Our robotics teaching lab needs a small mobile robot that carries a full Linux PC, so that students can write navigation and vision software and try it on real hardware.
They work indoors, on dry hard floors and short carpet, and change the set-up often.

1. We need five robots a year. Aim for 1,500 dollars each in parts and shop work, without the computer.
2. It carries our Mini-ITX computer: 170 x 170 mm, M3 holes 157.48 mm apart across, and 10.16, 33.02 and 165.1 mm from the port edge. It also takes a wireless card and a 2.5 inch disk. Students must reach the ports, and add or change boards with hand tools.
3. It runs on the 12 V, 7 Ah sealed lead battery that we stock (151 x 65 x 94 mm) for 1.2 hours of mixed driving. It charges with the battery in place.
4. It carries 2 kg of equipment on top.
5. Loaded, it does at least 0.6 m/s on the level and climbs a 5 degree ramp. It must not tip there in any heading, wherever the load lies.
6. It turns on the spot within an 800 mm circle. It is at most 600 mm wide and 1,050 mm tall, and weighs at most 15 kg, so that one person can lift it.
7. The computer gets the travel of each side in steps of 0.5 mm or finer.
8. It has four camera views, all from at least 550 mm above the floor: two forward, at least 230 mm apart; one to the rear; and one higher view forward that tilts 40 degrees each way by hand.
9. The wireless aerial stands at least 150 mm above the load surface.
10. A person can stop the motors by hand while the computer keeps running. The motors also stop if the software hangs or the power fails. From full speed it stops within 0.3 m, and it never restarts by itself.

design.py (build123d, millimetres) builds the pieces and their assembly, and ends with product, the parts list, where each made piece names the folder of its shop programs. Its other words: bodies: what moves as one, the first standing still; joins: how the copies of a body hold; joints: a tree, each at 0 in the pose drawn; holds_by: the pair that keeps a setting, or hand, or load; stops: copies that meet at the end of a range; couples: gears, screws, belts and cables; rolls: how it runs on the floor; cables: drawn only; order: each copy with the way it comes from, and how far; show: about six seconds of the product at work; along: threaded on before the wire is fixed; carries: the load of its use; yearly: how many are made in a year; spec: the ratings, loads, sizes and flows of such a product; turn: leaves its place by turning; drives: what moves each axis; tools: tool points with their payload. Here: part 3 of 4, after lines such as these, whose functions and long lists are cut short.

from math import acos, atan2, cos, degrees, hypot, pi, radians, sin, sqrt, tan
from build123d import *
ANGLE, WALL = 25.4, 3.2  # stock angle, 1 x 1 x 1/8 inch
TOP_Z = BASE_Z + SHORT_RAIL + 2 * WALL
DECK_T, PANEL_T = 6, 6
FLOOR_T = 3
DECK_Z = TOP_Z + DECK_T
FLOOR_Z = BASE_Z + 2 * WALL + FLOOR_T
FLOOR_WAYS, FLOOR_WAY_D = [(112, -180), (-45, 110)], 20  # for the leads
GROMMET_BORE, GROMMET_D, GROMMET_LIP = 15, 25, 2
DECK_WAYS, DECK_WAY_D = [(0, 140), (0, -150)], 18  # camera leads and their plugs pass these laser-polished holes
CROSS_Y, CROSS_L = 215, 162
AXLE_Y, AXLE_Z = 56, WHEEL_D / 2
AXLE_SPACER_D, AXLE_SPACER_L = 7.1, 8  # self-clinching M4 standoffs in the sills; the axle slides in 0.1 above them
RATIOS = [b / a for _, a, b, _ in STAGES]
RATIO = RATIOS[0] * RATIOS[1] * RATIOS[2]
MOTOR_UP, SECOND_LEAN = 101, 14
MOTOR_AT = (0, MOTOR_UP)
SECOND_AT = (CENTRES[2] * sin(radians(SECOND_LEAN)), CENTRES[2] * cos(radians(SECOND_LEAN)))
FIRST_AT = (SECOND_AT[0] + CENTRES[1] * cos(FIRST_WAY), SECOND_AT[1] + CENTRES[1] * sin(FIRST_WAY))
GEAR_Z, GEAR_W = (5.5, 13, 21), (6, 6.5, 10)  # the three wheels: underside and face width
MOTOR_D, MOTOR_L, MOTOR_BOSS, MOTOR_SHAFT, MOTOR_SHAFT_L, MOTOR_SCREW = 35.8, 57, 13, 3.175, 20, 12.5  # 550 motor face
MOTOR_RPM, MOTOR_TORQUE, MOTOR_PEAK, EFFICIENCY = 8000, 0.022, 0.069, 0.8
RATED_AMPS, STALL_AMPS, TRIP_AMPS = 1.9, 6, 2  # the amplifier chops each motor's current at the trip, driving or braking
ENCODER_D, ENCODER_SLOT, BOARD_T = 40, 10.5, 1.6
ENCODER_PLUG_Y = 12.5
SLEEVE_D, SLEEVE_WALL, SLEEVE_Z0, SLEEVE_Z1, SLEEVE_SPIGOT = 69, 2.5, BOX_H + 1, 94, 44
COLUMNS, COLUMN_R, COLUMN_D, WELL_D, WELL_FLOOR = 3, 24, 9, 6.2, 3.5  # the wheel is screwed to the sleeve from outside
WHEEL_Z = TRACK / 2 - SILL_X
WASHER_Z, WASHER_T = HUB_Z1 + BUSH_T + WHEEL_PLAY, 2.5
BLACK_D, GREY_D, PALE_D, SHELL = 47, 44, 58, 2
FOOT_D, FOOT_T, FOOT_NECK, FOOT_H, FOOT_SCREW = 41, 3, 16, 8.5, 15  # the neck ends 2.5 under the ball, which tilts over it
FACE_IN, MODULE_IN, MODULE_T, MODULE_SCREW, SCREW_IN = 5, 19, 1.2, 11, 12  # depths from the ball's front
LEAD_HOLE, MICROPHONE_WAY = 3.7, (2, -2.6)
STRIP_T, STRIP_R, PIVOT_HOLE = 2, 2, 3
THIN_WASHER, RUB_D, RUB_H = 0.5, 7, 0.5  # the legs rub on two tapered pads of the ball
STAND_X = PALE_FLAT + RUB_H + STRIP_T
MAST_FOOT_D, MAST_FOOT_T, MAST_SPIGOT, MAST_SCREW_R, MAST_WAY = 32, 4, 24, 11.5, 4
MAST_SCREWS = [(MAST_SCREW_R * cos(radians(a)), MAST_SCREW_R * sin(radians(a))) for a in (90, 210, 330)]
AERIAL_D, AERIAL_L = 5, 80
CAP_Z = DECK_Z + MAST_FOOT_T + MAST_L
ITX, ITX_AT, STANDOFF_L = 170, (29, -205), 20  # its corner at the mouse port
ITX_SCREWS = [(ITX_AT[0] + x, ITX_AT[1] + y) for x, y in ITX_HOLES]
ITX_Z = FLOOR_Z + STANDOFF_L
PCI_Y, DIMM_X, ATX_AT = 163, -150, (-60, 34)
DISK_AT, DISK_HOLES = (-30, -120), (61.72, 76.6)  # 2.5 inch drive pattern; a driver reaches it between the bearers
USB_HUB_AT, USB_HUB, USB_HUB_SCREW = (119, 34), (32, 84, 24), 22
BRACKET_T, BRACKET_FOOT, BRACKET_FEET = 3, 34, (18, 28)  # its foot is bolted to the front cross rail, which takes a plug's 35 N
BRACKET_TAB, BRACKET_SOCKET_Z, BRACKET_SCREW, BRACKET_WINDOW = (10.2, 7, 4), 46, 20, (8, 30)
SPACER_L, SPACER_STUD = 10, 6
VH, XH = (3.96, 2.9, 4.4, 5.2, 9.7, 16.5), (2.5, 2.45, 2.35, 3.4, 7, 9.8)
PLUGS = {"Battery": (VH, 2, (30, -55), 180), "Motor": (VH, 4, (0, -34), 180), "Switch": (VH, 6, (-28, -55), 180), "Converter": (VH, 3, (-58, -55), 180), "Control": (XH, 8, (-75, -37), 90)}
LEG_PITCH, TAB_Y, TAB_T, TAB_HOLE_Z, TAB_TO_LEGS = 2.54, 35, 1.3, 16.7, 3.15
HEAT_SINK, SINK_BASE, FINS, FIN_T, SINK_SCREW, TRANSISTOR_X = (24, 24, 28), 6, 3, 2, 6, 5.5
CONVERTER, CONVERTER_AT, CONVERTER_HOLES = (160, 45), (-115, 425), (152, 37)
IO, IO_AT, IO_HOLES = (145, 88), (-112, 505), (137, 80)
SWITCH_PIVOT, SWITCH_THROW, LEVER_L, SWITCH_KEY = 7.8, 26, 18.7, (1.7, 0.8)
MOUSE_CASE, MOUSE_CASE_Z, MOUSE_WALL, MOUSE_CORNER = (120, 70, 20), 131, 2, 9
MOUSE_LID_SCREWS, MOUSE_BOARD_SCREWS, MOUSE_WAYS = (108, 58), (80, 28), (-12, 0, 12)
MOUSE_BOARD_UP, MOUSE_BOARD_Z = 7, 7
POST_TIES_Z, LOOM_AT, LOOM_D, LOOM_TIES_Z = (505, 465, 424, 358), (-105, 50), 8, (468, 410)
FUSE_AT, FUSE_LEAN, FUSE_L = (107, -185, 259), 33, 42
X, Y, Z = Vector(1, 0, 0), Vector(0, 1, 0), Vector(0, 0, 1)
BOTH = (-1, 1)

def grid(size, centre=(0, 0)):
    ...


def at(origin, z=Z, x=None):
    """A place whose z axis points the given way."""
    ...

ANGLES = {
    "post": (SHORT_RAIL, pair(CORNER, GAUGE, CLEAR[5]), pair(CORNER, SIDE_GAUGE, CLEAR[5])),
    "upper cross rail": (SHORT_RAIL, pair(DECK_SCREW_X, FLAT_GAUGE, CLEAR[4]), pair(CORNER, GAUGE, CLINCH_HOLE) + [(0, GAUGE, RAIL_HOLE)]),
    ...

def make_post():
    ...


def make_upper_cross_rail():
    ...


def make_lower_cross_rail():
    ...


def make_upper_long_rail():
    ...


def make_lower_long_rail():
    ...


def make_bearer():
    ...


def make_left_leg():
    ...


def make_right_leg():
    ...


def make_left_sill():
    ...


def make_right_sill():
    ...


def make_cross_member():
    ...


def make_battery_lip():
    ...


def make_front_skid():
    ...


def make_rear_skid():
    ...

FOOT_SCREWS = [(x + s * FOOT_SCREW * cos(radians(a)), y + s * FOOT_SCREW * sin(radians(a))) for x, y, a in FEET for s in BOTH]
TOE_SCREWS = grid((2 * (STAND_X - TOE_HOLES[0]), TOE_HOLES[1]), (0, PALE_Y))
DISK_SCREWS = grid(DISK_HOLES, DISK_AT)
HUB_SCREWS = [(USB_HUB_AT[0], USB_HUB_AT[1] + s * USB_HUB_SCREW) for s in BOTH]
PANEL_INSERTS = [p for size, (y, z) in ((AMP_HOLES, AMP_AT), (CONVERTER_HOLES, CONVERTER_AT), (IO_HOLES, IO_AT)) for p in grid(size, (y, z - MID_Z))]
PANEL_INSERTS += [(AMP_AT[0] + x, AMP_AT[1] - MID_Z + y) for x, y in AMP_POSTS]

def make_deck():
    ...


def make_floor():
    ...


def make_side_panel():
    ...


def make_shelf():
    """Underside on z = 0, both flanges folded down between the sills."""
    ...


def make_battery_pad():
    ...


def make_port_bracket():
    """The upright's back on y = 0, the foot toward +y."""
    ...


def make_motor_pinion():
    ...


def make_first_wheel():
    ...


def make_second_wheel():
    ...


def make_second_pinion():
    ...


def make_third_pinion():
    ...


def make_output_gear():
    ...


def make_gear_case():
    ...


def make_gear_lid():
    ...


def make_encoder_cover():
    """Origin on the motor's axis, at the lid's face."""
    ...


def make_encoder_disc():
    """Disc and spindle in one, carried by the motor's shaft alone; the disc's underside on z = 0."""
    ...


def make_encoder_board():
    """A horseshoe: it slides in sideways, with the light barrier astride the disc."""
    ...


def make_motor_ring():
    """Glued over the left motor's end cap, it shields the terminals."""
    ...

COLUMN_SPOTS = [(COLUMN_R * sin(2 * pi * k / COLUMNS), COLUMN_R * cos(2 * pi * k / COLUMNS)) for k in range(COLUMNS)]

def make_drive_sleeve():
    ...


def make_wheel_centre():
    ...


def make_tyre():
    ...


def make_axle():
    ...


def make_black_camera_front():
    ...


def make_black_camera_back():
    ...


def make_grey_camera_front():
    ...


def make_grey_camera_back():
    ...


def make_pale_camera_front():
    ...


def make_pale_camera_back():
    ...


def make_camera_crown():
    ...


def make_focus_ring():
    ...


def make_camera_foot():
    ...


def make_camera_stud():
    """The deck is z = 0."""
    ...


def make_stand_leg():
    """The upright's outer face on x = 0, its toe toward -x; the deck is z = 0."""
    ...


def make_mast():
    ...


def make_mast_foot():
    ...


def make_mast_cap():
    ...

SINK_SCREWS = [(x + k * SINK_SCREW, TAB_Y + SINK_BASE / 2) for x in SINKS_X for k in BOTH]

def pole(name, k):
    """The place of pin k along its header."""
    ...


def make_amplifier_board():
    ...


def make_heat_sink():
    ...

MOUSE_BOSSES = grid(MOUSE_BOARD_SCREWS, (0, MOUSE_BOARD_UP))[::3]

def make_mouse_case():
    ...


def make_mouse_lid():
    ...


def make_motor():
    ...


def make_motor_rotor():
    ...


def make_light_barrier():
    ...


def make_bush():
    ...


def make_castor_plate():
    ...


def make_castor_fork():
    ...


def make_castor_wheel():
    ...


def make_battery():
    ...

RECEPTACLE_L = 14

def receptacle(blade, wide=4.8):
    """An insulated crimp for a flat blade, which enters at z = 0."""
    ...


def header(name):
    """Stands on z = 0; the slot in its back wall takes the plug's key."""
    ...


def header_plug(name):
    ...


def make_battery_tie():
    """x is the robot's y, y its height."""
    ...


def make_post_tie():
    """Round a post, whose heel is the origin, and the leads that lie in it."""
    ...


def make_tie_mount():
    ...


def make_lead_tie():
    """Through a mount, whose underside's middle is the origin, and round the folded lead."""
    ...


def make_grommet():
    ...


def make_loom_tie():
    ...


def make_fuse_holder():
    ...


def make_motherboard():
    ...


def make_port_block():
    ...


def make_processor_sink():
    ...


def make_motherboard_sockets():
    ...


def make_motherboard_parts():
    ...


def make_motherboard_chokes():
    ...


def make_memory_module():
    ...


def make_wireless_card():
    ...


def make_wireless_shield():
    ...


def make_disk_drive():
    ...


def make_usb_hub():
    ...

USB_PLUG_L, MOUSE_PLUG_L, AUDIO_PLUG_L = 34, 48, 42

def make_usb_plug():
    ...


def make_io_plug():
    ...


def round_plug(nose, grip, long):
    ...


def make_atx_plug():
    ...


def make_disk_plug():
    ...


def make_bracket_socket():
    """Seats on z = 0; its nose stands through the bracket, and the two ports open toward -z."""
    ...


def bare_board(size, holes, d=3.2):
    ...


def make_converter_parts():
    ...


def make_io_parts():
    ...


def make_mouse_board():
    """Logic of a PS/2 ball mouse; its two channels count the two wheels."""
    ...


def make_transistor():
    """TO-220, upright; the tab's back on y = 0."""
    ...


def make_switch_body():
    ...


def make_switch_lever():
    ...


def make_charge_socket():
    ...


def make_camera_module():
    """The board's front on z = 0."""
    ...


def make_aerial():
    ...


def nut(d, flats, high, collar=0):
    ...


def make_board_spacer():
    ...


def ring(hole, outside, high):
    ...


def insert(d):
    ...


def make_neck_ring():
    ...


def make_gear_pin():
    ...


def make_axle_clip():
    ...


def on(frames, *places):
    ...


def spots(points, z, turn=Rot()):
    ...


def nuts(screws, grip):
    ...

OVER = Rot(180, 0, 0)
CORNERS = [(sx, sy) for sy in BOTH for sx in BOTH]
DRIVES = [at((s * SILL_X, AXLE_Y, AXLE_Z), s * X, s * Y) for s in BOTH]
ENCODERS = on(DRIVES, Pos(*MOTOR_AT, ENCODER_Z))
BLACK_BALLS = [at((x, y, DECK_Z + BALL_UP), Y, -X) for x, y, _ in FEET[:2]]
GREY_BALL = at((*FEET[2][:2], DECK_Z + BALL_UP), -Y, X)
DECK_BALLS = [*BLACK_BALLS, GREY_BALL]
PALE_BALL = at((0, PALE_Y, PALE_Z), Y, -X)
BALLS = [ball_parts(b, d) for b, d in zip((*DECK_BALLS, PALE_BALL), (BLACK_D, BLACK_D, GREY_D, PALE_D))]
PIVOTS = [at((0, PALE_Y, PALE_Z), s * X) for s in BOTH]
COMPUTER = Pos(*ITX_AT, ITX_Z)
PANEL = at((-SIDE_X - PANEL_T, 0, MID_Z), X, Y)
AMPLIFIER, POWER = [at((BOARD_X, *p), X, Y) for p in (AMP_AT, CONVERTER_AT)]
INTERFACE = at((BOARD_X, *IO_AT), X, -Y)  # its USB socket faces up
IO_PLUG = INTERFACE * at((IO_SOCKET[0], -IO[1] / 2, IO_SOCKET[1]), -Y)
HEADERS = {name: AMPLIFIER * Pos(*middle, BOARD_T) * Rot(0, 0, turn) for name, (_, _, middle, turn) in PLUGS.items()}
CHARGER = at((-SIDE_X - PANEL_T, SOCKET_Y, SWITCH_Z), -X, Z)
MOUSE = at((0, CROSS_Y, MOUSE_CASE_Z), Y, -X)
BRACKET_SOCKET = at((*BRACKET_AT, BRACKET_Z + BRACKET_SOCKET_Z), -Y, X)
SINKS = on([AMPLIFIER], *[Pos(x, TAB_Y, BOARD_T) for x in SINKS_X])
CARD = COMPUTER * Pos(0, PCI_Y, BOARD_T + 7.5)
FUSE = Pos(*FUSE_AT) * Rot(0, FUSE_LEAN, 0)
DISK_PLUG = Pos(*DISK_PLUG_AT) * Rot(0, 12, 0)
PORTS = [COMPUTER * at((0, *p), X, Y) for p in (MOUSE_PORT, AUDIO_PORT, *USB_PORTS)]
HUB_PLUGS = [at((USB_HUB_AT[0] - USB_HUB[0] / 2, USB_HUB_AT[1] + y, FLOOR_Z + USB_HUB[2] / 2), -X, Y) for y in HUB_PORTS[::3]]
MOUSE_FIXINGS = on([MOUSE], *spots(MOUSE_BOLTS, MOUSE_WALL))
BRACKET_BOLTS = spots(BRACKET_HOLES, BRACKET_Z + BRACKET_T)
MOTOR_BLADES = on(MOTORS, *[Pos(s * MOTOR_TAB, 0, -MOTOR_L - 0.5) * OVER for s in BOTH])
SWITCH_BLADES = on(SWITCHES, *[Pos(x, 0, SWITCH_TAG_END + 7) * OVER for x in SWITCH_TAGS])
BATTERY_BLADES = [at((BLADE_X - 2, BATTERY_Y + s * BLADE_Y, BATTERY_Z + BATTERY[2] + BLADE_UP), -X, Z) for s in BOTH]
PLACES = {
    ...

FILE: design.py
    "Sleeve screw": on(DRIVES, *spots(COLUMN_SPOTS, SLEEVE_Z1 + WELL_FLOOR)),
    "Camera screw": [s for b in BALLS for s in b[2]],
    "Pivot screw": on(PIVOTS, Pos(0, 0, STAND_X + THIN_WASHER)),
    "Foot screw": spots(FOOT_SCREWS, DECK_Z + FOOT_T) + spots(MAST_SCREWS, DECK_Z + MAST_FOOT_T),
    "Toe screw": spots(TOE_SCREWS, DECK_Z + STRIP_T),
    "Standoff screw": spots(ITX_SCREWS, FLOOR_Z - FLOOR_T, OVER),
    "Motherboard screw": spots(ITX_SCREWS, ITX_Z + BOARD_T),
    "Unit screw": spots(DISK_SCREWS + HUB_SCREWS, FLOOR_Z - FLOOR_T, OVER) + MOUSE_FIXINGS,
    "Socket screw": on([BRACKET_SOCKET], *spots([(0, s * BRACKET_SCREW) for s in BOTH], -BRACKET_T, OVER)),
    "Bracket screw": BRACKET_BOLTS,
    "Bracket nut": nuts(BRACKET_BOLTS, BRACKET_T + WALL),
    "Sink screw": on([AMPLIFIER], *spots(SINK_SCREWS, 0, OVER)),
    "Tab screw": on(SINKS, *[at((s * TRANSISTOR_X, -TAB_T, TAB_HOLE_Z), -Y) for s in BOTH]),
    "Board screw": on([PANEL], *spots(PANEL_INSERTS, PANEL_T + SPACER_L + BOARD_T)),
    "Mouse screw": on([MOUSE], *spots(MOUSE_BOSSES, MOUSE_BOARD_Z + BOARD_T), *spots(grid(MOUSE_LID_SCREWS), MOUSE_CASE[2] + MOUSE_WALL)),
}


def copies(name, piece):
    return [place * piece for place in PLACES[name]]


# ================================================================ wiring
def spot(place, *point):
    """A point given in a piece's own coordinates."""
    return tuple((place * Pos(*point)).position)


def lead(d, finish, *points, camera=None):
    """A cable through the points; the first three may ride on a camera."""
    p, through = [Vector(q) for q in points], []
    for k, q in enumerate(p):
        way = sum(((b - a).normalized() for a, b in zip(p[max(k - 1, 0):k + 1], p[max(k, 1):k + 2])), Vector()).normalized()
        through.append([camera if camera and k < 3 else "frame", [round(v, 2) for v in q], [round(v, 3) for v in way]])
    return {"d": d, "finish": finish, "through": through}


def straight(a, b, near=10):
    """A straight run from a to b."""
    a, b = Vector(a), Vector(b)
    way = (b - a).normalized() * near
    return [tuple(q) for q in (a, a + way, b - way, b)]


def out_of(place, start, run=8, x=0, y=0):
    """Two points that leave a terminal straight, along its z."""
    return spot(place, x, y, start), spot(place, x, y, start + run)


def into(place, start, run=8, x=0, y=0):
    return out_of(place, start, run, x, y)[::-1]


def plug_pole(name, k):
    """The way out of pole k of a plug on the amplifier."""
    return out_of(HEADERS[name], PLUGS[name][0][-1] - 1.5, 7, pole(name, k))


def switch_tag(k):
    return into(SWITCH_BLADES[k], RECEPTACLE_L, 4)


def through_floor(k, dx, dy):
    x, y = FLOOR_WAYS[k]
    return (x + dx, y + dy, FLOOR_Z - 12), (x + dx, y + dy, FLOOR_Z + GROMMET_LIP + 4)


def loom_wire(k, d, finish, slot, *then):
    """From pole k of the switch plug, up through both ties of the loom by the side panel."""
    way = radians(60 * slot)
    x, y = LOOM_AT[0] + (LOOM_D - d) / 2 * cos(way), LOOM_AT[1] + (LOOM_D - d) / 2 * sin(way)
    start, (top, low) = plug_pole("Switch", k), LOOM_TIES_Z
    return lead(d, finish, *start, (LOOM_AT[0] + (x - LOOM_AT[0]) / 2, start[1][1] - 3, start[1][2] + 13), (x, y, low - 8), (x, y, low), (x, y, top), (x, y, top + 8), *then)


def camera_tail(ball, d, y=0):
    return [spot(ball, 0, y, z) for z in (d / 2 - MODULE_IN - MODULE_T - 4, -d / 2 - 1, -d / 2 - 6)]


def through_deck(k, dx, dy):
    x, y = DECK_WAYS[k]
    return (x + dx, y + dy, DECK_Z + 1), (x + dx, y + dy, TOP_Z - 2)


def slack(x):
    """The bight behind the raised camera, which its whole tilt takes up."""
    return (x, 146, 720), (x, 116, 708), (x, 103, 680), (x, 116, 655), (x, 138, 643)


def in_post(place, top=545, low=352):
    return straight((*place, top), (*place, low))


def folded(down, low, back, high, again):
    """Spare lead in a post: down, up and down again."""
    def bight(a, b, z, way):
        return (a[0] + b[0]) / 2, (a[1] + b[1]) / 2, z + way * hypot(a[0] - b[0], a[1] - b[1]) / 2
    return *in_post(down, low=low), bight(down, back, low, -1), *in_post(back, low, high), bight(back, again, high, 1), *in_post(again, high)


def power_loom(k, colour):
    """One wire from the converter's ATX output, arching to the motherboard."""
    y, up = ITX_AT[1] + ATX_AT[1] - 17.5 + 5 * k, 2.2 * k - 6
    x = ITX_AT[0] + ATX_AT[0]
    return lead(2.4, colour, *out_of(POWER, BOARD_T + 13, 8, -66 + 5 * k, k % 2 * 4 - 2), (-100, y, 422 + up / 2), (-72, y, 424 + up), (-45 + up / 2, y, 414 + up),
                (x + 2 + up / 3, y, 394), (x + k % 2 * 4 - 2, y, ITX_Z + BOARD_T + 32), (x + k % 2 * 4 - 2, y, ITX_Z + BOARD_T + 24))


def disk_feed(k, colour):
    """One wire from the converter to the four-pole plug, and on under the motherboard to the disk."""
    x, near, plug = 5 * k - 7.5, ITX_AT[1] - 8 - 2.4 * (k % 2), DISK_AT[0] + 4 * k
    return [lead(2.2, colour, *out_of(POWER, BOARD_T + 10, 8, -67 + 4.5 * k, 12.5), (-110 + 4 * k, -192, 440), *into(DISK_PLUG, 10, 10, x)),
            lead(2.2, colour, *out_of(DISK_PLUG * OVER, 10, 10, x), (-115 + 3 * k, near, 362), (-106 + 2 * k, near, 338), (-84 + 2 * k, near, 326 + k), (-45 + 4 * k, -203, 324),
                 (plug, -184, 324), (plug, DISK_AT[1] - 50, 324))]


def motor_wire(k, colour, *between):
    """From a receptacle on a motor up to its pole of the motor plug."""
    side, way, end = BOTH[k // 2], BOTH[k % 2], plug_pole("Motor", (4, 3, 1, 2)[k])[::-1]
    return lead(2.6, colour, *out_of(MOTOR_BLADES[k], RECEPTACLE_L, 4), *between, *through_floor(1, 3 * way, 3 * side),
                (-62 + 3 * way, end[0][1] + 12, 356 + 3 * way), (-96, end[0][1] + 2, 374), *end)


def encoder_lead(k, colour, *between):
    """From an encoder's plug to its notch in the mouse case."""
    x, top = MOUSE_WAYS[2 * k], MOUSE_CASE_Z + MOUSE_CASE[1] / 2
    return lead(3, colour, *[spot(ENCODERS[k], 0, ENCODER_PLUG_Y + y, z) for y, z in ((0, BOARD_T), (10, 4), (24, 4))], (BOTH[k] * 108, 75, 250), *between,
                (x, 212, top + 26), (x, CROSS_Y + 11.5, top + 8), (x, CROSS_Y + 11.5, MOUSE_CASE_Z + MOUSE_BOARD_UP + 17))


RED, BLACK, GREY, BLUE, YELLOW = "#b3261e plastic", "black plastic", "#9a9a9e plastic", "#1f3f8f plastic", "#d6b82a plastic"
COIL = [(60 - 1.15 * k, AXLE_Y + 24 * sin(k * pi / 3), AXLE_Z + MOTOR_UP - 4 - 28 * cos(k * pi / 3)) for k in range(22)]  # spare wire, wound round the right motor

# Supply and signals; there is no mains on board, and the colours are those of ATX and USB leads:
# - 12 V 7 Ah battery: plus (red receptacle) through the 10 A in-line fuse, and minus (blue receptacle), to the battery plug, J1. A MOSFET behind it blocks a reversed battery.
# - Main switch: switch plug, J3.1 and J3.6. It carries 6.5 A at most, so the rail sags 0.5 V. All wire on the 10 A fuse is 1.3 mm2, and the VH plugs bear 10 A.
# - Charge socket, 14.4 V 2 A: J3.2 and J3.3, 0.75 mm2, then a 3 A fuse and a blocking diode. It charges with the robot off, and its pin is dead without a charger.
# - Computer rail, 12 V 2.5 A: converter plug, J5, to the ATX converter. It starts the motherboard (3.3, 5 and 12 V), feeds the disk by the four-pole plug, and cuts out at 11 V.
# - Left and right motor, 1.9 A rated: motor plug, J2, 1 mm2. Each has a bridge of four MOSFETs, a shunt and a chopper that holds it to 2 A when stalled or reversed.
# - Motor cut-off: J3.4 and J3.5, 0.5 mm2 on a 0.5 A fuse, in the coil of the amplifier's relay. The relay takes both motors off their bridges and brakes them through resistors.
#   It drops too 0.1 s after the last heartbeat, and with the power. It pulls in again only when the computer sends a new ARM pulse.
# - Amplifier logic, 5 V 20 mA: fed ahead of the cut-off, so it is live whenever the computer is; each control line has 2.2 kilohm in series.
# - PWM (20 kHz), direction (changed while PWM is low), heartbeat and ARM from the USB I/O board, and READY back to it: control plug, J4.
# - Left and right encoder, 5 V 15 mA: four-core leads to the mouse board, which is fed and reports by its PS/2 lead and the green plug.
# - USB, 5 V 0.5 A a port: black cameras to the port block; grey and pale camera by the hub; I/O board and spare sockets by the internal headers.
# - The raised camera's microphone goes to the audio jack, and the aerial in the mast to the wireless card; the aerial's lead gets its plug after threading.
CAMERAS = ("left camera", "right camera", "rear camera")
CABLES = [
    lead(3, RED, *out_of(BATTERY_BLADES[0], RECEPTACLE_L, 4), (38, -216, 222), (44, -206, 236), (66, -194, 242), (82, -187, 233), *out_of(FUSE * OVER, FUSE_L / 2, 4)[::-1]),
    lead(3, RED, *out_of(FUSE, FUSE_L / 2, 6), *through_floor(0, 3, 2), (100, -160, 330), (70, -110, 325), (52, -30, 324), (-10, 12, 324), (-62, 72, 324), (-88, 112, 336), (-106, 122, 352), *plug_pole("Battery", 2)[::-1]),
    lead(3, BLUE, *out_of(BATTERY_BLADES[1], RECEPTACLE_L, 4), (39, -166, 216), (46, -150, 200), (70, -150, 160), (100, -160, 152), (122, -168, 200), (128, -172, 255), *through_floor(0, 3, -3),
         (96, -166, 328), (74, -106, 325), (56, -27, 324), (-7, 16, 324), (-58, 76, 324), (-85, 116, 336), (-105, 126, 352), *plug_pole("Battery", 1)[::-1]),
    loom_wire(1, 3, RED, 0, (-104, 36, 520), (-105, 27, 538), *switch_tag(0)),
    loom_wire(2, 2.2, RED, 1, (-106, 76, 510), (-110, 108, 545), *into(CHARGER * OVER, 18, 12)),
    loom_wire(3, 2.2, BLACK, 2, (-110, 76, 506), (-112, 108, 540), *into(CHARGER * OVER, 18, 12, -4)),
    loom_wire(4, 1.8, BLACK, 4, (-104, 50, 494), (-102, 52, 520), (-107, 67, 540), *switch_tag(2)),
    loom_wire(5, 1.8, "white plastic", 5, (-101, 50, 494), (-104, 50, 520), (-106, 66, 549), *switch_tag(3)),
    loom_wire(6, 3, RED, 3, (-108, 34, 505), (-101, 22, 530), (-104, 23, 549), *switch_tag(1)),
    *[lead(3, colour, *plug_pole("Converter", k), (-104 + k, 32 - 4 * k, 364), (-104 + k, -12, 404 - 3 * k), (-112, -38, 426 - 4 * k), *into(POWER, BOARD_T + 10, 8, 67, 8 - 4 * k))
      for k, colour in ((1, RED), (3, BLACK))],
    motor_wire(0, RED, (-2, 36, 186), (-6, 50, 168), (-14, 92, 190), (-40, 108, 265)),
    motor_wire(1, BLACK, (-3, 78, 204), (-20, 98, 240)),
    motor_wire(2, RED, (1, 66, 176), (22, 92, 165), (30, 116, 200), (-30, 116, 270)),
    motor_wire(3, BLACK, (2, 40, 222), (14, 28, 234), (46, 24, 222), (62, 30, 182), *COIL, (26, 90, 226), (-22, 112, 280)),
    encoder_lead(0, GREY, (-60, 132, 228), (-14, 146, 190), (-1, 150, 135), (3, 150, 108), (13, 150, 97), (21, 151, 108), (10, 156, 140), (-6, 180, 182)),
    encoder_lead(1, "#d5d7dc plastic", (84, 140, 228), (70, 185, 160), (62, 203, 108), (44, 206, 101), (10, 206, 108), (2, 200, 135), (12, 198, 175)),
    lead(3.2, BLACK, (0, CROSS_Y + 11.5, MOUSE_CASE_Z + MOUSE_BOARD_UP + 17), (0, CROSS_Y + 11.5, MOUSE_CASE_Z + 44), (2, 205, 225), (30, 120, 272), (70, -60, 268), (102, -150, 274), *through_floor(0, -3.5, 0),
         (116, -184, 340), (116, -192, 356), *into(PORTS[0], MOUSE_PLUG_L, 14)),
    lead(4, GREY, *out_of(INTERFACE, BOARD_T + 11, 8, 65), (-110, -168, 504), (-107, -146, 501), (-114, -80, 486), (-118, -12, 446), (-108, 12, 404), (-110, 19, 381), *into(HEADERS["Control"], XH[-1], 8)),
    lead(4, GREY, *out_of(IO_PLUG, USB_PLUG_L, 4), (-131, -98, 603), (-123, -114, 598), (-124, -128, 560), (-124, -130, 500), (-118, -130, 448), (-116, -138, 412), (-116, -166, 395),
         (-100, -188, 385), (-78, -191, 374), (-57, -188, 369), (-45, -171, 376), (-44, -152, 380), (-44, -140, 371), *into(COMPUTER, BOARD_T + 9, 8, -73, 67)),
    lead(5, "#6f7078 plastic", *out_of(COMPUTER, BOARD_T + 9, 22, -161.5, 44), (-130, -180, 388), (-128, -204, 374), (-127, -216, 350), (-116, -214, 330), (-80, -200, 325), (DISK_AT[0] - 17, -185, 324), (DISK_AT[0] - 17, DISK_AT[1] - 50, 324)),
    *[lead(3.6, "#8d8779 plastic", *out_of(BRACKET_SOCKET, 20, 7, 0, 7 * s), (-42 + 3 * s, 140, 364 + 7 * s), (-44 + 5 * s, 70, 366 + 5 * s), (-24 + 12 * s, -10, 394 + 3 * s), (-22 + 12 * s, -46, 404), (-30 + 6 * s, -62, 388),
           *into(COMPUTER, BOARD_T + 9, 12, -65 + 3.5 * s, 143)) for s in BOTH],
    *[power_loom(k, colour) for k, colour in enumerate((RED, YELLOW, RED, "#d9662b plastic", "#2f7d4f plastic", BLUE, "white plastic", BLACK))],
    *[wire for k, colour in enumerate((YELLOW, BLACK, BLACK, RED)) for wire in disk_feed(k, colour)],
    lead(4, BLACK, (USB_HUB_AT[0], USB_HUB_AT[1] - USB_HUB[1] / 2, FLOOR_Z + 14), (USB_HUB_AT[0], -30, FLOOR_Z + 16), (106, -80, 358), *into(PORTS[4], USB_PLUG_L, 12)),
    lead(3.2, BLACK, *camera_tail(BLACK_BALLS[0], BLACK_D), (-112, 158, 654), (-75, 152, 636), (-22, 146, 636), *through_deck(0, -4, 0), *straight((14, 150, 604), (115, 205, 596)), *in_post((147, 227), 570),
         *straight((145, 200, 332), (145, -50, 330)), (122, -112, 340), *into(PORTS[2], USB_PLUG_L, 14), camera=CAMERAS[0]),
    lead(3.2, BLACK, *camera_tail(BLACK_BALLS[1], BLACK_D), (112, 158, 654), (75, 152, 636), (22, 144, 637), *through_deck(0, 4, -1), *straight((22, 143, 606), (118, 198, 598)),
         *folded((147, 212), 402, (125, 212), 520, (143, 219)), *straight((140, 196, 334), (140, -46, 334)), (118, -88, 350), *into(PORTS[3], USB_PLUG_L, 14), camera=CAMERAS[1]),
    lead(3.2, GREY, *camera_tail(PALE_BALL, PALE_D), *slack(0), *through_deck(0, 0, 4), *straight((16, 156, 600), (112, 208, 590)),
         *folded((140, 226), 384, (125.5, 218), 512, (134, 207)), (122, 185, 332), (70, 112, 328), (48, 76, 331), *into(HUB_PLUGS[1], USB_PLUG_L, 8), camera="camera"),
    lead(1.6, GREY, *camera_tail(PALE_BALL, PALE_D, MICROPHONE_WAY[1]), *slack(3), *through_deck(0, 4, 4), *straight((18, 153, 596), (110, 204, 586)), *in_post((133, 214)),
         (118, 180, 336), (100, 60, 356), (102, -40, 362), *into(PORTS[1], AUDIO_PLUG_L, 12), camera="camera"),
    lead(3.2, "#3a3a40 plastic", *camera_tail(GREY_BALL, GREY_D), (0, -152, 658), (0, -140, 646), *through_deck(1, 0, 0), *straight((16, -158, 604), (118, -200, 596)), *folded((146, -222), 398, (127, -216), 530, (143, -208)),
         (138, -190, 333), (132, -120, 327), (92, -46, 325), (56, -22, 329), (48, -4, 331), *into(HUB_PLUGS[0], USB_PLUG_L, 8), camera=CAMERAS[2]),
    lead(2.5, BLACK, *straight((0, 0, CAP_Z - AERIAL_L), (0, 0, TOP_Z - 3)), *straight((12, 10, 606), (112, 196, 582)), *in_post((138, 216)), (126, 185, 340), (104, 60, 366), (84, -30, 378),
         spot(CARD, 24, -3.8, 34), spot(CARD, 11, -3.8, 34)),
]


# ================================================================ order of assembly
def names(name, *numbers):
    return [f"{name}-{n}" for n in numbers or range(1, len(PLACES[name]) + 1)]


def of_side(k, *pieces):
    """The copies that belong to the left (0) or the right (1) drive."""
    return [n for piece in pieces for half in [len(PLACES[piece]) // 2] for n in names(piece)[k * half:(k + 1) * half]]


def step(put, way, travel=40):
    return {"put": put, "from": [round(v, 4) for v in way], "travel": travel}


def put(copy_names, travel=25, way=1):
    """Each copy comes along its own z axis; those that come the same way go in together."""
    ways = {}
    for copy in copy_names:
        name, _, n = copy.rpartition("-")
        ways.setdefault(tuple(round(way * v, 4) for v in PLACES[name][int(n) - 1].z_axis.direction), []).append(copy)
    return [step(some, w, travel) for w, some in ways.items()]


def bring(copy_names, travel, *then):
    """Each copy comes round a corner, and last along its own z axis."""
    return [{"put": s["put"], "path": [[travel * v for v in s["from"]], *[list(move) for move in then]]} for s in put(copy_names)]


def bolts(screw_name, nut_name, *numbers, via=()):
    some = names(nut_name, *numbers)
    return put(names(screw_name, *numbers)) + (bring(some, 9, *via) if via else put(some, 9))


def group(name, first, *steps):
    return {"group": name, "steps": [{"put": first}, *steps]}

def drive_groups(k):
    side, out = ("left", "right")[k], BOTH[k] * X
    one = lambda *pieces: of_side(k, *pieces)
    return [
        group(f"{side} motor", one("Motor", "Motor rotor"), *put(one("Motor pinion"), 25, -1)),
        group(f"{side} first gear", one("First wheel"), *put(one("Second pinion"))),
        group(f"{side} second gear", one("Second wheel"), *put(one("Third pinion"))),
        group(f"{side} sensor", one("Encoder board"), *put(one("Light barrier"))),
        group(f"{side} gearbox", one("Gear case"), step([f"@{side} motor"], -out), *put(one("Motor screw"), 40), *put(one("Gear pin"), 40),
              step([f"@{side} first gear"], out), step([f"@{side} second gear"], out), *put(one("Output gear"), 40), *put(one("Gear lid")), *put(one("Case screw")),
              *put(one("Encoder disc"), 40), step([f"@{side} sensor"], -BOTH[k] * Y, 60), *put(one("Encoder screw")), *put(one("Encoder cover")), *put(one("Cover screw")),
              *put(one("Red receptacle", "Blue receptacle"), 12), *(put(names("Motor ring"), 30) if k == 0 else [])),
        group(f"{side} wheel", one("Wheel centre"), *put(one("Wheel bush")), *put(one("Tyre"), 60), *put(one("Drive sleeve"), 25, -1), *put(one("Sleeve screw"), 80)),
    ]


def drive_steps(k):
    side, out = ("left", "right")[k], BOTH[k] * X
    return [step([f"@{side} gearbox"], out, 250), *bolts("Mount screw", "Small lock nut", 2 * k + 1, 2 * k + 2, via=[-30 * out, -50 * Z]),
            step([f"@{side} wheel"], out, 160), *put(of_side(k, "Axle washer"), 15), step(of_side(k, "Axle clip"), -BOTH[k] * Y, 20)]


def camera_steps(k, front, focus):
    """The module goes into the back half's cradle, and the front half closes over it."""
    return [*put(names("Camera module", k), 30), *put([front], 30), *put(names("Camera screw", 2 * k - 1, 2 * k), 30), *put([focus], 12)]


def deck_camera(k):
    """Its copies: back, front and focus ring."""
    colour, n = ("Black", k) if k < 3 else ("Grey", 1)
    return [f"{colour} {piece}-{n}" for piece in ("camera back", "camera front", "focus ring")]


def camera_group(k):
    back, front, focus = deck_camera(k)
    return group(CAMERAS[k - 1], [back], *put(names("Neck ring", k)), step(names("Camera stud", k), DECK_BALLS[k - 1].z_axis.direction), *camera_steps(k, front, focus))


def rails(piece, way):
    return [step([f"@{rail.lower()}"], way) for rail in names(piece)]


NUT_RAILS = names("Lower cross rail") + names("Upper cross rail") + [f"{level} long rail-{n}" for n in (2, 1) for level in ("Lower", "Upper")]  # two corner nuts each
HALF_BRIDGES = range(1, len(SINKS) + 1)
ALONG_LEVER = (-X).rotate(Axis.Y, -SWITCH_THROW / 2)
ORDER = [
    *drive_groups(0), *drive_groups(1),
    group("shelf", names("Shelf"), step(["Castor plate-1", "Castor fork-1", "Castor wheel-1"], -Z), *bolts("Button screw", "Button screw nut", 1, 2, via=[-60 * Y]), *bolts("Button screw", "Button screw nut", 3, 4, via=[60 * Y]),
          step(names("Battery lip"), -Y), *bolts("Lip screw", "Lip nut")),
    group("floor", names("Floor"), *put(names("Grommet")), *put(names("Standoff")), *put(names("Standoff screw")), *put(["Disk drive-1", "USB hub-1"]), *put(names("Unit screw", 1, 2, 3, 4, 5, 6))),
    group("bracket", names("Port bracket"), *put(names("Bracket socket")), *put(names("Socket screw"))),
    *[group(f"{side} sill", names(f"{side.capitalize()} sill"), *put(names("Axle spacer", n), 15, -1),
            *put(names("Front skid", n) + names("Rear skid", n), 25, -1), *put(names("Skid screw", n, n + 2))) for n, side in enumerate(("left", "right"), 1)],
    *[group(rail.lower(), [rail], *put(names("Corner nut", 2 * k - 1, 2 * k), 9)) for k, rail in enumerate(NUT_RAILS, 1)],
    group("deck", names("Deck"), *put(names("Deck insert") + names("Rail insert")), *rails("Upper cross rail", -Z), *put(names("Deck screw"))),
    *[group(f"leg bolt {n}", names("Leg bolt", n), *put(names("Leg washer", n), 25, -1)) for n in (1, 2, 3, 4)],
    *[group(f"pivot screw {n}", names("Pivot screw", n), *put(names("Wave washer", n), 20, -1)) for n in (1, 2)],
    *[camera_group(k) for k in (1, 2, 3)],
    *[group(f"half bridge {n}", names("Heat sink", n), step(names("High transistor", n) + names("Low transistor", n), -Z), *put(names("Tab screw", 2 * n - 1, 2 * n))) for n in HALF_BRIDGES],
    group("amplifier", names("Amplifier board"), step([f"{name} header-1" for name in PLUGS], X), *[step([f"@half bridge {n}"], X) for n in HALF_BRIDGES], *put(names("Sink screw"))),
    group("side panel", names("Side panel"), *put(names("Panel insert")), *put(names("Board spacer")), step(["@amplifier"], X), step(["Power converter-1", "Converter parts-1"], X), step(["IO board-1", "IO parts-1"], X),
          *put(names("Board screw")), *[{"put": [f"Switch body-{n}", f"Switch lever-{n}"], "path": [[12.5, 0, 0], list(-30 * ALONG_LEVER)]} for n in (1, 2)],
          *bring(names("Panel nut", 1, 2), 7, 25 * ALONG_LEVER), *put(names("Charge socket")), *put(names("Panel nut", 3), 30)),
    group("raised camera", names("Pale camera back"), *put(names("Camera crown")), *camera_steps(4, "Pale camera front-1", "Grey focus ring-2")),
    group("mast cap", names("Mast cap"), step(names("Aerial"), -Z)),
    {"put": ["@left sill"]}, step(["@shelf"], X), step(["@right sill"], X), *put(names("Frame screw", 17, 18, 19, 20)), *put(names("Frame nut", 5, 6, 7, 8), 9),
    step(names("Cross member"), Z), *bolts("Button screw", "Button screw nut", 5, 6),
    step(["Left leg-1", "Right leg-1"], -Y), step(["Left leg-2", "Right leg-2"], Y), *put(names("Frame screw", 13, 14, 15, 16)), *put(names("Frame nut", 1, 2, 3, 4), 9),
    step(names("Bearer"), Z), *[step([f"@leg bolt {n}"], sx * X, 25) for n, (sx, _) in enumerate(CORNERS, 1)], *bring(names("Leg nut"), 40, 60 * Z),
    step(names("Axle"), X, 360), *put(names("Axle screw"), 40),
    *drive_steps(0), *drive_steps(1),
    *put(names("Mouse case")), *put(names("Unit screw", 7, 8)), *put(names("Mouse board")), *put(names("Mouse screw", 1, 2)),
    *put(names("Mouse lid"), 12), *put(names("Mouse screw", 3, 4, 5, 6), 12),
    step(names("Battery pad"), Z, 30), step(names("Battery"), X, 200), *[{"put": [n], "in_place": "tied"} for n in names("Battery tie")],
    *rails("Lower cross rail", Z), *bolts("Button screw", "Button screw nut", 7, 8, via=[-40 * Z, 60 * Y, 200 * X]), *bolts("Button screw", "Button screw nut", 9, 10, via=[-40 * Z, -30 * Y, 200 * X]), *rails("Lower long rail", Z),
    step(names("Post", 1, 2), -Y), step(names("Post", 3, 4), Y), *put(names("Frame screw", 1, 2, 3, 4, 9, 10)),
    step(["@floor"], Z, 330), *put(names("Floor screw")), *put(names("Small lock nut", 5, 6, 7, 8), 9), step(["@bracket"], Z), *bolts("Bracket screw", "Bracket nut"),
    step([f"{n}-1" for n in ("Motherboard", "Port block", "Processor sink", "Motherboard sockets", "Motherboard parts", "Motherboard chokes")], Z, 300),
    *put(names("Motherboard screw"), 45), *put(names("Memory module"), 45), step(["Wireless card-1", "Wireless shield-1"], Z, 45), *put(names("ATX plug")),
    *put(names("Mouse plug") + names("Audio plug") + names("Black USB plug") + names("White USB plug"), 14),
    step(["@side panel"], -X, 60), *put(names("Panel screw", 1, 2)),
    *put([f"{name} plug-1" for name in PLUGS] + names("Switch receptacle") + names("IO plug"), 14),
    *rails("Upper long rail", Z), *put(names("Frame screw", 11, 12) + names("Panel screw", 3, 4)), step(["@deck"], Z), *put(names("Frame screw", 5, 6, 7, 8)),
    *put(names("Camera foot") + names("Stand leg") + names("Mast foot")), *put(names("Foot screw") + names("Toe screw")),
    *[step([f"@{name}"], Z, 20) for name in CAMERAS], *put(names("Stud screw")),
    step(["@raised camera"], Z, 50), *[step([f"@pivot screw {n}"], s * X, 25) for n, s in enumerate(BOTH, 1)],
    *put(names("Mast"), 40), step(["@mast cap"], Z, 100),
    *put(names("Battery receptacle") + names("Minus receptacle"), 10), step(names("Fuse holder"), X), step(names("Disk plug"), -Y, 50), *put(names("Tie mount"), 40),
    *[{"put": [n], "in_place": "tied"} for n in names("Post tie") + names("Lead tie") + names("Loom tie")],
]


# ================================================================ pieces
def made(folder, material, finish, **more):
    return {"folder": folder, "material": material, "finish": finish, **more}


def unit(name, material, finish, grams, **more):
    return {"bought": name, "material": material, "finish": finish, "grams": grams, **more}


def thread(d, pitch, z0, z1, *points, male=False):
    return [{"male": male, "d": d, "pitch": pitch, "from": [x, y, z0], "to": [x, y, z1]} for x, y in points or [(0, 0)]]


def slotted(long):
    return unit(f"slotted round head screw M5 x {long} with locking patch", "steel", "zinc steel", round(1.5 + 0.13 * long, 1), threads=thread(5, 0.8, 0, -long, male=True))


EXTRUDED, NYLON, ACETAL, BRASS = "aluminium 6063-T6", "PA12", "acetal (POM)", "brass C360"
DARK, BALL_GREY, PALE, BOARD_GREEN = "#17171b plastic", "#6d7280 plastic", "#a9aebb plastic", "#1d4a2a plastic"
MOTOR = "brushed DC motor 550, 12 V, 8000 rpm, 0.022 N m at 1.9 A"
CASTOR_NAME = "swivel castor, top plate 70 x 54, 75 x 31 rubber, 50 kg"
MAINBOARD = "Mini-ITX motherboard with 1 GHz processor, 20 W"
CARD_NAME, CONVERTER_NAME, IO_NAME = "PCI wireless network card, 2 W", "DC-DC ATX power converter 12 V 90 W, low-voltage cut-out", "USB I/O board with two PWM outputs and digital lines, 5 V 0.4 W"
SWITCH, CRIMP, USB_PLUG = "toggle switch M12, on-off, SPST, 20 A 12 V", "insulated crimp receptacle", "USB plug, USB-A, moulded on its cable, 2 A"
JST = {VH: "JST VH connector 10 A", XH: "JST XH connector 3 A"}
STANDARD = {
    "ISO7040 M5": ("Frame nut", "Button screw nut"), "ISO7040 M6": ("Leg nut",), "ISO10511 M4": ("Small lock nut", "Lip nut"), "ISO10511 M3": ("Bracket nut",),
    "ISO7380 M5x14": ("Button screw", "Skid screw"), "ISO7380 M4x12": ("Lip screw",), "ISO4017 M6x16": ("Leg bolt",), "ISO7045 M4x8": ("Deck screw",),
    "ISO7045 M4x20": ("Axle screw",), "ISO7045 M4x16": ("Mount screw",), "ISO7045 M4x12": ("Floor screw",), "ISO7045 M3x12": ("Bracket screw",),
    "ISO7045 M3x10": ("Socket screw",), "ISO7045 M3x8": ("Foot screw", "Standoff screw"),
    "ISO7045 M3x6": ("Motor screw", "Motherboard screw", "Unit screw", "Sink screw", "Tab screw", "Toe screw", "Board screw"),  # the motor screws and the axle screws go in with thread locker
    "TAPPING 2.9x19": ("Cover screw",), "TAPPING 2.9x16": ("Case screw",), "TAPPING 2.9x13": ("Pivot screw", "Sleeve screw"),
    "TAPPING 2.2x16": ("Camera screw",), "TAPPING 2.2x9.5": ("Stud screw",), "TAPPING 2.2x6.5": ("Encoder screw", "Mouse screw"),
    "INSERT M3x5": ("Deck insert", "Panel insert"), "INSERT M4x5": ("Rail insert",), "CLINCH M5": ("Corner nut",), "STANDOFF M4x8": ("Axle spacer",), "ORING 4x2": ("Neck ring",),
    "ISO2338 5x30": ("Gear pin",), "ISO7089 M12": ("Axle washer",), "ISO7089 M6": ("Leg washer",), "DIN137 M3": ("Wave washer",), "DIN6799 9": ("Axle clip",),
}
PIECES = {
    **{name.capitalize(): made(name.replace(" ", "_"), EXTRUDED, "aluminium") for name in ANGLES},
    "Shelf": made("shelf", "aluminium 5052-H32", "aluminium"),
    "Battery pad": made("battery_pad", "rubber NR", "black rubber"),
    "Deck": made("deck", "acrylic", "clear"),
    "Floor": made("floor", "acrylic", "clear"),
    "Side panel": made("side_panel", "acrylic", "clear"),
    "Port bracket": made("port_bracket", "aluminium 5052-H32", "aluminium"),
    "Axle": made("axle", "steel C45", "zinc steel"),
    "Gear case": made("gear_case", NYLON, DARK),
    "Gear lid": made("gear_lid", NYLON, DARK),
    "Encoder cover": made("encoder_cover", NYLON, DARK),
    "Motor pinion": made("motor_pinion", BRASS, "brass"),
    "Second pinion": made("second_pinion", BRASS, "brass"),
    "Third pinion": made("third_pinion", BRASS, "brass"),
    "First wheel": made("first_wheel", ACETAL, "white plastic"),
    "Second wheel": made("second_wheel", ACETAL, "white plastic"),
    "Output gear": made("output_gear", ACETAL, "white plastic"),
    "Encoder disc": made("encoder_disc", ACETAL, "black plastic"),
    "Front skid": made("front_skid", ACETAL, "black plastic"),
    "Rear skid": made("rear_skid", ACETAL, "black plastic"),
    "Encoder board": made("encoder_board", "FR4", BOARD_GREEN),
    "Motor ring": made("motor_ring", NYLON, "#1c2f96 plastic"),
    "Drive sleeve": made("drive_sleeve", NYLON, DARK),
    "Wheel centre": made("wheel_centre", NYLON, DARK),
    "Black camera front": made("black_camera_front", NYLON, DARK),
    "Black camera back": made("black_camera_back", NYLON, DARK),
    "Grey camera front": made("grey_camera_front", NYLON, BALL_GREY),
    "Grey camera back": made("grey_camera_back", NYLON, BALL_GREY),
    "Pale camera front": made("pale_camera_front", NYLON, PALE),
    "Pale camera back": made("pale_camera_back", NYLON, PALE),
    "Camera crown": made("camera_crown", NYLON, "#1a2262 plastic"),
    "Black focus ring": made("focus_ring", NYLON, DARK),
    "Grey focus ring": made("focus_ring", NYLON, "#8e98ad plastic"),
    "Camera foot": made("camera_foot", NYLON, DARK),
    "Camera stud": made("camera_stud", NYLON, DARK),
    "Stand leg": made("stand_leg", "aluminium 5052-H32", "aluminium"),
    "Mast": made("mast", "PVC", "#d4572a plastic"),
    "Mast foot": made("mast_foot", "aluminium 6061-T6", "aluminium"),
    "Mast cap": made("mast_cap", "PVC", "black plastic"),
    "Amplifier board": made("amplifier_board", "FR4", BOARD_GREEN),
    "Heat sink": made("heat_sink", EXTRUDED, "aluminium"),
    "Mouse case": made("mouse_case", NYLON, "#77787c plastic"),
    "Mouse lid": made("mouse_lid", NYLON, "#77787c plastic"),
    "Motor": unit(MOTOR, "steel", "zinc steel", 150, threads=thread(3, 0.5, 0, -4, (MOTOR_SCREW, 0), (-MOTOR_SCREW, 0))),
    "Motor rotor": unit(MOTOR, "steel", "steel", 70),
    "Light barrier": unit("two-channel slotted light barrier, beams 1.6 apart, 5 V 15 mA", "pc", "black plastic", 0.8),
    "Tyre": unit("semi-pneumatic tyre 8 x 1.75, block tread", "rubber", "#2a2a2d rubber", 440),
    "Wheel bush": unit("flanged plain bush 12 x 14 x 15, flange 20, plastic", "filled pa6 with solid lubricant", "dark grey plastic", 1.1),
    "Castor plate": unit(CASTOR_NAME, "zinc steel", "zinc steel", 120),
    "Castor fork": unit(CASTOR_NAME, "zinc steel", "zinc steel", 150),
    "Castor wheel": unit(CASTOR_NAME, "rubber", "#454448 rubber", 110),
    "Battery": unit("sealed lead-acid battery 12 V 7 Ah, F1 blades", "abs", DARK, 2200),
    "Battery tie": unit("cable tie 4.8 x 200, two joined in a loop, nylon, 220 N", "pa66", "#b4bac6 plastic", 2.6),
    "Post tie": unit("nylon cable tie, 2.5 wide and 160 long, drawn round a post", "pa66", "#b4bac6 plastic", 0.5),
    "Tie mount": unit("self-adhesive tie mount 19 x 19, nylon", "pa66", "white plastic", 0.7),
    "Lead tie": unit("nylon cable tie, 2.5 wide and 100 long, drawn through a mount", "pa66", "black plastic", 0.3),
    "Grommet": unit("rubber grommet for a 20 mm hole, 20 x 15, 3 mm panel", "rubber", "black rubber", 2.2, flexible=True),
    "Loom tie": unit("nylon cable tie, 2.5 wide and 100 long, tail uncut", "pa66", "#b4bac6 plastic", 0.3, flexible=True),
    "Battery receptacle": unit(CRIMP + " 4.8 x 0.8, red", "brass", RED, 0.8),
    "Minus receptacle": unit(CRIMP + " 4.8 x 0.8, blue", "brass", "#1f6fbf plastic", 0.8),
    "Switch receptacle": unit(CRIMP + " 6.3 x 0.8, red", "brass", RED, 1),
    "Red receptacle": unit(CRIMP + " 4.8 x 0.5, red", "brass", RED, 0.8),
    "Blue receptacle": unit(CRIMP + " 4.8 x 0.5, blue", "brass", "#1f6fbf plastic", 0.8),
    "Fuse holder": unit("in-line fuse holder with 10 A fuse", "pa66", "#b9ab2c plastic", 8),
    "Camera module": unit("USB camera module with lens, 5 V 0.5 W", "pc", "black plastic", 7),
    "Aerial": unit("sleeve dipole aerial 2.4 GHz", "brass", "brass", 4),
    "Motherboard": unit(MAINBOARD, "fr4", BOARD_GREEN, 130),
    "Port block": unit(MAINBOARD, "steel", "nickel", 75),
    "Processor sink": unit(MAINBOARD, "aluminium", "black paint", 150),
    "Motherboard sockets": unit(MAINBOARD, "pa66", "#dcdcd2 plastic", 25),
    "Motherboard parts": unit(MAINBOARD, "pbt", "#23252e plastic", 45),
    "Motherboard chokes": unit(MAINBOARD, "copper", "copper", 5),
    "Memory module": unit("DDR memory module 512 MB", "fr4", BOARD_GREEN, 16),
    "Wireless card": unit(CARD_NAME, "fr4", "#2c7a3c plastic", 25),
    "Wireless shield": unit(CARD_NAME, "steel", "nickel", 12),
    "Standoff": unit("brass hexagon spacer M3, 20 long, tapped through", "brass", "brass", 3.5, threads=thread(3, 0.5, 0, 10) + thread(3, 0.5, 20, 10)),
    "Disk drive": unit("2.5 inch hard disk drive with its plug adapter, 5 V 2 W", "aluminium", "aluminium", 100, threads=thread(3, 0.5, 0, 4, *grid(DISK_HOLES))),
    "USB hub": unit("four-port USB hub with two brass M3 inserts, 5 V", "abs", DARK, 40, threads=thread(3, 0.5, 0, 6, (0, USB_HUB_SCREW), (0, -USB_HUB_SCREW))),
    "Mouse plug": unit("PS/2 plug, moulded on its cable", "pvc", "#149a86 plastic", 8),
    "Audio plug": unit("3.5 mm jack plug, moulded on its cable", "pvc", "#7fa56e plastic", 4),
    "Black USB plug": unit(USB_PLUG, "pvc", DARK, 6),
    "White USB plug": unit(USB_PLUG + ", white", "pvc", "white plastic", 6),
    "ATX plug": unit("20-pole ATX power plug", "pa66", "#dcdcd2 plastic", 9),
    "Disk plug": unit("four-pole disk power connector, mated in line", "pa66", "#c9ccd4 plastic", 6),
    "Bracket socket": unit("twin USB-A panel socket, moulded on its leads", "pvc", "#8d8a86 plastic", 14, threads=thread(3, 0.5, 0, 6, (0, BRACKET_SCREW), (0, -BRACKET_SCREW))),
    "High transistor": unit("IRF4905 P-channel MOSFET, TO-220, 55 V", "epoxy", "black plastic", 2),
    "Low transistor": unit("IRF540N N-channel MOSFET, TO-220, 100 V", "epoxy", "black plastic", 2),
    **{f"{name} {half}": unit(f"{JST[series]}, {poles} poles, {kind}", "pa66", "white plastic", round(0.03 * series[0] ** 2 * poles, 1))
       for name, (series, poles, *_) in PLUGS.items() for half, kind in (("header", "shrouded header"), ("plug", "keyed crimp housing"))},
    "Power converter": unit(CONVERTER_NAME, "fr4", BOARD_GREEN, 35),
    "Converter parts": unit(CONVERTER_NAME, "ferrite", "#3b3835 plastic", 60),
    "IO board": unit(IO_NAME, "fr4", "#8a2a22 plastic", 42),
    "IO parts": unit(IO_NAME, "pbt", "#23252e plastic", 30),
    "IO plug": unit("USB-B plug, moulded on its cable", "pvc", "#9a9a9e plastic", 7),
    "Board spacer": unit("brass board pillar M3, 10 high, with a stud 6 long", "brass", "brass", 2.2,
                         threads=thread(3, 0.5, 0, -SPACER_STUD, male=True) + thread(3, 0.5, SPACER_L, SPACER_L - SPACER_STUD)),
    "Switch body": unit(SWITCH, "thermoset plastic", "black plastic", 21, threads=thread(12, 1, 0.5, 12, male=True)),
    "Switch lever": unit(SWITCH, "brass", "chrome", 5.5),
    "Charge socket": unit("panel socket M12 for a 5.5 x 2.5 DC plug, two tags, 5 A", "pa6, glass-filled", "black plastic", 2.6, threads=thread(12, 1, -14, 0, male=True)),
    "Panel nut": unit("panel nut M12 x 1", "brass", "nickel", 1.2, threads=thread(12, 1, 0, 2.5)),
    "Mouse board": unit("PS/2 ball mouse logic board, 5 V 0.1 W", "phenolic", "#b9802f plastic", 14),
    "Frame screw": slotted(14),
    "Panel screw": slotted(20),
    **{name: {"bought": size} for size, some in STANDARD.items() for name in some},
}


def wheel_torque(amps):
    return round((MOTOR_TORQUE + (MOTOR_PEAK - MOTOR_TORQUE) * (amps - RATED_AMPS) / (STALL_AMPS - RATED_AMPS)) * RATIO * EFFICIENCY, 1)


def drive_train(k):
    """Bodies, joints, couples and joins of one drive."""
    side, s = ("left", "right")[k], BOTH[k]
    wheel, second, first, rotor = [f"{side} {n}" for n in ("wheel", "second shaft", "first shaft", "rotor")]
    one = lambda *pieces: of_side(k, *pieces)
    bodies = {wheel: one("Tyre", "Wheel centre", "Drive sleeve", "Output gear", "Wheel bush", "Sleeve screw"), second: one("Second wheel", "Third pinion"),
              first: one("First wheel", "Second pinion"), rotor: one("Motor rotor", "Motor pinion", "Encoder disc")}
    joints = [{"name": n, "type": "hinge", "on": "frame", "moves": n, "at": spot(DRIVES[k], *p, z), "axis": [1, 0, 0]}
              for n, p, z in ((wheel, (0, 0), WHEEL_Z), (second, SECOND_AT, GEAR_Z[1]), (first, FIRST_AT, GEAR_Z[0]), (rotor, MOTOR_AT, 0))]
    couples = [{"follows": fast, "drive": slow, "ratio": -ratio, "between": one(*gears)} for fast, slow, ratio, gears in (
        (second, wheel, RATIOS[2], ("Third pinion", "Output gear")), (first, second, RATIOS[1], ("Second pinion", "Second wheel")), (rotor, first, RATIOS[0], ("Motor pinion", "First wheel")))]
    joins = [[*one(*two), "press"] for two in (("Motor pinion", "Motor rotor"), ("Encoder disc", "Motor pinion"), ("Second pinion", "First wheel"), ("Third pinion", "Second wheel"),
                                               ("Tyre", "Wheel centre"))]
    joins += [[*one(crimp, "Motor"), "press"] for crimp in ("Red receptacle", "Blue receptacle")]  # held by their own spring, and pulled off by hand
    joins += [[bush, *one("Wheel centre"), "press"] for bush in one("Wheel bush")] + [[*one("Light barrier", "Encoder board"), "solder"]]
    # The speed is that without load; at rated torque it is a third less. The peak is that at the amplifier's current trip.
    # Every stop brakes through the motors, in about 0.2 m from full speed; there is no holding brake, so on a ramp it creeps.
    drive = {"joint": wheel, "by": one("Motor", "Motor rotor"), "rated": wheel_torque(RATED_AMPS), "peak": wheel_torque(TRIP_AMPS), "speed": round(6 * MOTOR_RPM / RATIO)}
    return {"bodies": bodies, "joints": joints, "couples": couples, "joins": joins, "drives": [drive]}


LEFT, RIGHT = drive_train(0), drive_train(1)
LEVERS = ("main switch", "motor cut-off")

if __name__ == "__main__":
    assembly = Compound(children=[
        *copies("Post", make_post()),  # Post
        *copies("Upper cross rail", make_upper_cross_rail()),  # Upper cross rail
        *copies("Lower cross rail", make_lower_cross_rail()),  # Lower cross rail
        *copies("Upper long rail", make_upper_long_rail()),  # Upper long rail
        *copies("Lower long rail", make_lower_long_rail()),  # Lower long rail
        *copies("Bearer", make_bearer()),  # Bearer
        *copies("Left leg", make_left_leg()),  # Left leg
        *copies("Right leg", make_right_leg()),  # Right leg
        *copies("Left sill", make_left_sill()),  # Left sill
        *copies("Right sill", make_right_sill()),  # Right sill
        *copies("Cross member", make_cross_member()),  # Cross member
        *copies("Battery lip", make_battery_lip()),  # Battery lip
        *copies("Shelf", make_shelf()),  # Shelf
        *copies("Battery pad", make_battery_pad()),  # Battery pad
        *copies("Front skid", make_front_skid()),  # Front skid
        *copies("Rear skid", make_rear_skid()),  # Rear skid
        *copies("Deck", make_deck()),  # Deck
        *copies("Floor", make_floor()),  # Floor
        *copies("Side panel", make_side_panel()),  # Side panel
        *copies("Axle", make_axle()),  # Axle
        *copies("Gear case", make_gear_case()),  # Gear case
        *copies("Gear lid", make_gear_lid()),  # Gear lid
        *copies("Motor", make_motor()),  # Motor
        *copies("Motor rotor", make_motor_rotor()),  # Motor rotor
        *copies("Motor pinion", make_motor_pinion()),  # Motor pinion
        *copies("First wheel", make_first_wheel()),  # First wheel
        *copies("Second pinion", make_second_pinion()),  # Second pinion
        *copies("Second wheel", make_second_wheel()),  # Second wheel
        *copies("Third pinion", make_third_pinion()),  # Third pinion
        *copies("Output gear", make_output_gear()),  # Output gear
        *copies("Gear pin", make_gear_pin()),  # Gear pin
        *copies("Encoder disc", make_encoder_disc()),  # Encoder disc
        *copies("Encoder board", make_encoder_board()),  # Encoder board
        *copies("Light barrier", make_light_barrier()),  # Light barrier
        *copies("Encoder cover", make_encoder_cover()),  # Encoder cover
        *copies("Motor ring", make_motor_ring()),  # Motor ring
        *copies("Drive sleeve", make_drive_sleeve()),  # Drive sleeve
        *copies("Wheel centre", make_wheel_centre()),  # Wheel centre
        *copies("Tyre", make_tyre()),  # Tyre
        *copies("Wheel bush", make_bush()),  # Wheel bush
        *copies("Axle washer", ring(13, 24, WASHER_T)),  # Axle washer
        *copies("Axle clip", make_axle_clip()),  # Axle clip
        *copies("Axle spacer", ring(4, AXLE_SPACER_D, AXLE_SPACER_L)),  # Axle spacer
        *copies("Castor plate", make_castor_plate()),  # Castor plate
        *copies("Castor fork", make_castor_fork()),  # Castor fork
        *copies("Castor wheel", make_castor_wheel()),  # Castor wheel
        *copies("Battery", make_battery()),  # Battery
        *copies("Battery tie", make_battery_tie()),  # Battery tie
        *copies("Battery receptacle", receptacle(0.8)),  # Battery receptacle
        *copies("Minus receptacle", receptacle(0.8)),  # Minus receptacle
        *copies("Switch receptacle", receptacle(0.8, 6.3)),  # Switch receptacle
        *copies("Red receptacle", receptacle(0.5)),  # Red receptacle
        *copies("Blue receptacle", receptacle(0.5)),  # Blue receptacle
        *copies("Fuse holder", make_fuse_holder()),  # Fuse holder
        *copies("Black camera front", make_black_camera_front()),  # Black camera front
        *copies("Black camera back", make_black_camera_back()),  # Black camera back
        *copies("Grey camera front", make_grey_camera_front()),  # Grey camera front
        *copies("Grey camera back", make_grey_camera_back()),  # Grey camera back
        *copies("Pale camera front", make_pale_camera_front()),  # Pale camera front
        *copies("Pale camera back", make_pale_camera_back()),  # Pale camera back
        *copies("Camera crown", make_camera_crown()),  # Camera crown
        *copies("Camera module", make_camera_module()),  # Camera module
        *copies("Black focus ring", make_focus_ring()),  # Black focus ring
        *copies("Grey focus ring", make_focus_ring()),  # Grey focus ring
        *copies("Camera foot", make_camera_foot()),  # Camera foot
        *copies("Camera stud", make_camera_stud()),  # Camera stud
        *copies("Neck ring", make_neck_ring()),  # Neck ring
        *copies("Stand leg", make_stand_leg()),  # Stand leg
        *copies("Wave washer", ring(3.2, 7, THIN_WASHER)),  # Wave washer
        *copies("Mast foot", make_mast_foot()),  # Mast foot
        *copies("Mast", make_mast()),  # Mast
        *copies("Mast cap", make_mast_cap()),  # Mast cap
        *copies("Aerial", make_aerial()),  # Aerial
        *copies("Motherboard", make_motherboard()),  # Motherboard
        *copies("Port block", make_port_block()),  # Port block
        *copies("Processor sink", make_processor_sink()),  # Processor sink
        *copies("Motherboard sockets", make_motherboard_sockets()),  # Motherboard sockets
        *copies("Motherboard parts", make_motherboard_parts()),  # Motherboard parts
        *copies("Motherboard chokes", make_motherboard_chokes()),  # Motherboard chokes
        *copies("Memory module", make_memory_module()),  # Memory module
        *copies("Wireless card", make_wireless_card()),  # Wireless card
        *copies("Wireless shield", make_wireless_shield()),  # Wireless shield
        *copies("Standoff", nut(3, 5.5, STANDOFF_L)),  # Standoff
        *copies("Disk drive", make_disk_drive()),  # Disk drive
        *copies("USB hub", make_usb_hub()),  # USB hub
        *copies("Mouse plug", round_plug(9, 13, MOUSE_PLUG_L)),  # Mouse plug
        *copies("Audio plug", round_plug(3.5, 7.5, AUDIO_PLUG_L)),  # Audio plug
        *copies("Black USB plug", make_usb_plug()),  # Black USB plug
        *copies("White USB plug", make_usb_plug()),  # White USB plug
        *copies("ATX plug", make_atx_plug()),  # ATX plug
        *copies("Disk plug", make_disk_plug()),  # Disk plug
        *copies("Port bracket", make_port_bracket()),  # Port bracket
        *copies("Bracket socket", make_bracket_socket()),  # Bracket socket
        *copies("Amplifier board", make_amplifier_board()),  # Amplifier board
        *copies("High transistor", make_transistor()),  # High transistor
        *copies("Low transistor", make_transistor()),  # Low transistor
        *copies("Heat sink", make_heat_sink()),  # Heat sink
        *copies("Battery header", header("Battery")),  # Battery header
        *copies("Battery plug", header_plug("Battery")),  # Battery plug
        *copies("Motor header", header("Motor")),  # Motor header
        *copies("Motor plug", header_plug("Motor")),  # Motor plug
        *copies("Switch header", header("Switch")),  # Switch header
        *copies("Switch plug", header_plug("Switch")),  # Switch plug
        *copies("Converter header", header("Converter")),  # Converter header
        *copies("Converter plug", header_plug("Converter")),  # Converter plug
        *copies("Control header", header("Control")),  # Control header
        *copies("Control plug", header_plug("Control")),  # Control plug
        *copies("Power converter", bare_board(CONVERTER, grid(CONVERTER_HOLES))),  # Power converter
        *copies("Converter parts", make_converter_parts()),  # Converter parts
        *copies("IO board", bare_board(IO, grid(IO_HOLES))),  # IO board
        *copies("IO parts", make_io_parts()),  # IO parts
        *copies("IO plug", make_io_plug()),  # IO plug
        *copies("Board spacer", make_board_spacer()),  # Board spacer
        *copies("Switch body", make_switch_body()),  # Switch body
        *copies("Switch lever", make_switch_lever()),  # Switch lever
        *copies("Charge socket", make_charge_socket()),  # Charge socket
        *copies("Panel nut", nut(12, 14, 2.5)),  # Panel nut
        *copies("Mouse case", make_mouse_case()),  # Mouse case
        *copies("Mouse board", make_mouse_board()),  # Mouse board
        *copies("Mouse lid", make_mouse_lid()),  # Mouse lid
        *copies("Post tie", make_post_tie()),  # Post tie
        *copies("Tie mount", make_tie_mount()),  # Tie mount
        *copies("Lead tie", make_lead_tie()),  # Lead tie
        *copies("Grommet", make_grommet()),  # Grommet
        *copies("Deck insert", insert(3)),  # Deck insert
        *copies("Rail insert", insert(4)),  # Rail insert
        *copies("Panel insert", insert(3)),  # Panel insert
        *copies("Loom tie", make_loom_tie()),  # Loom tie
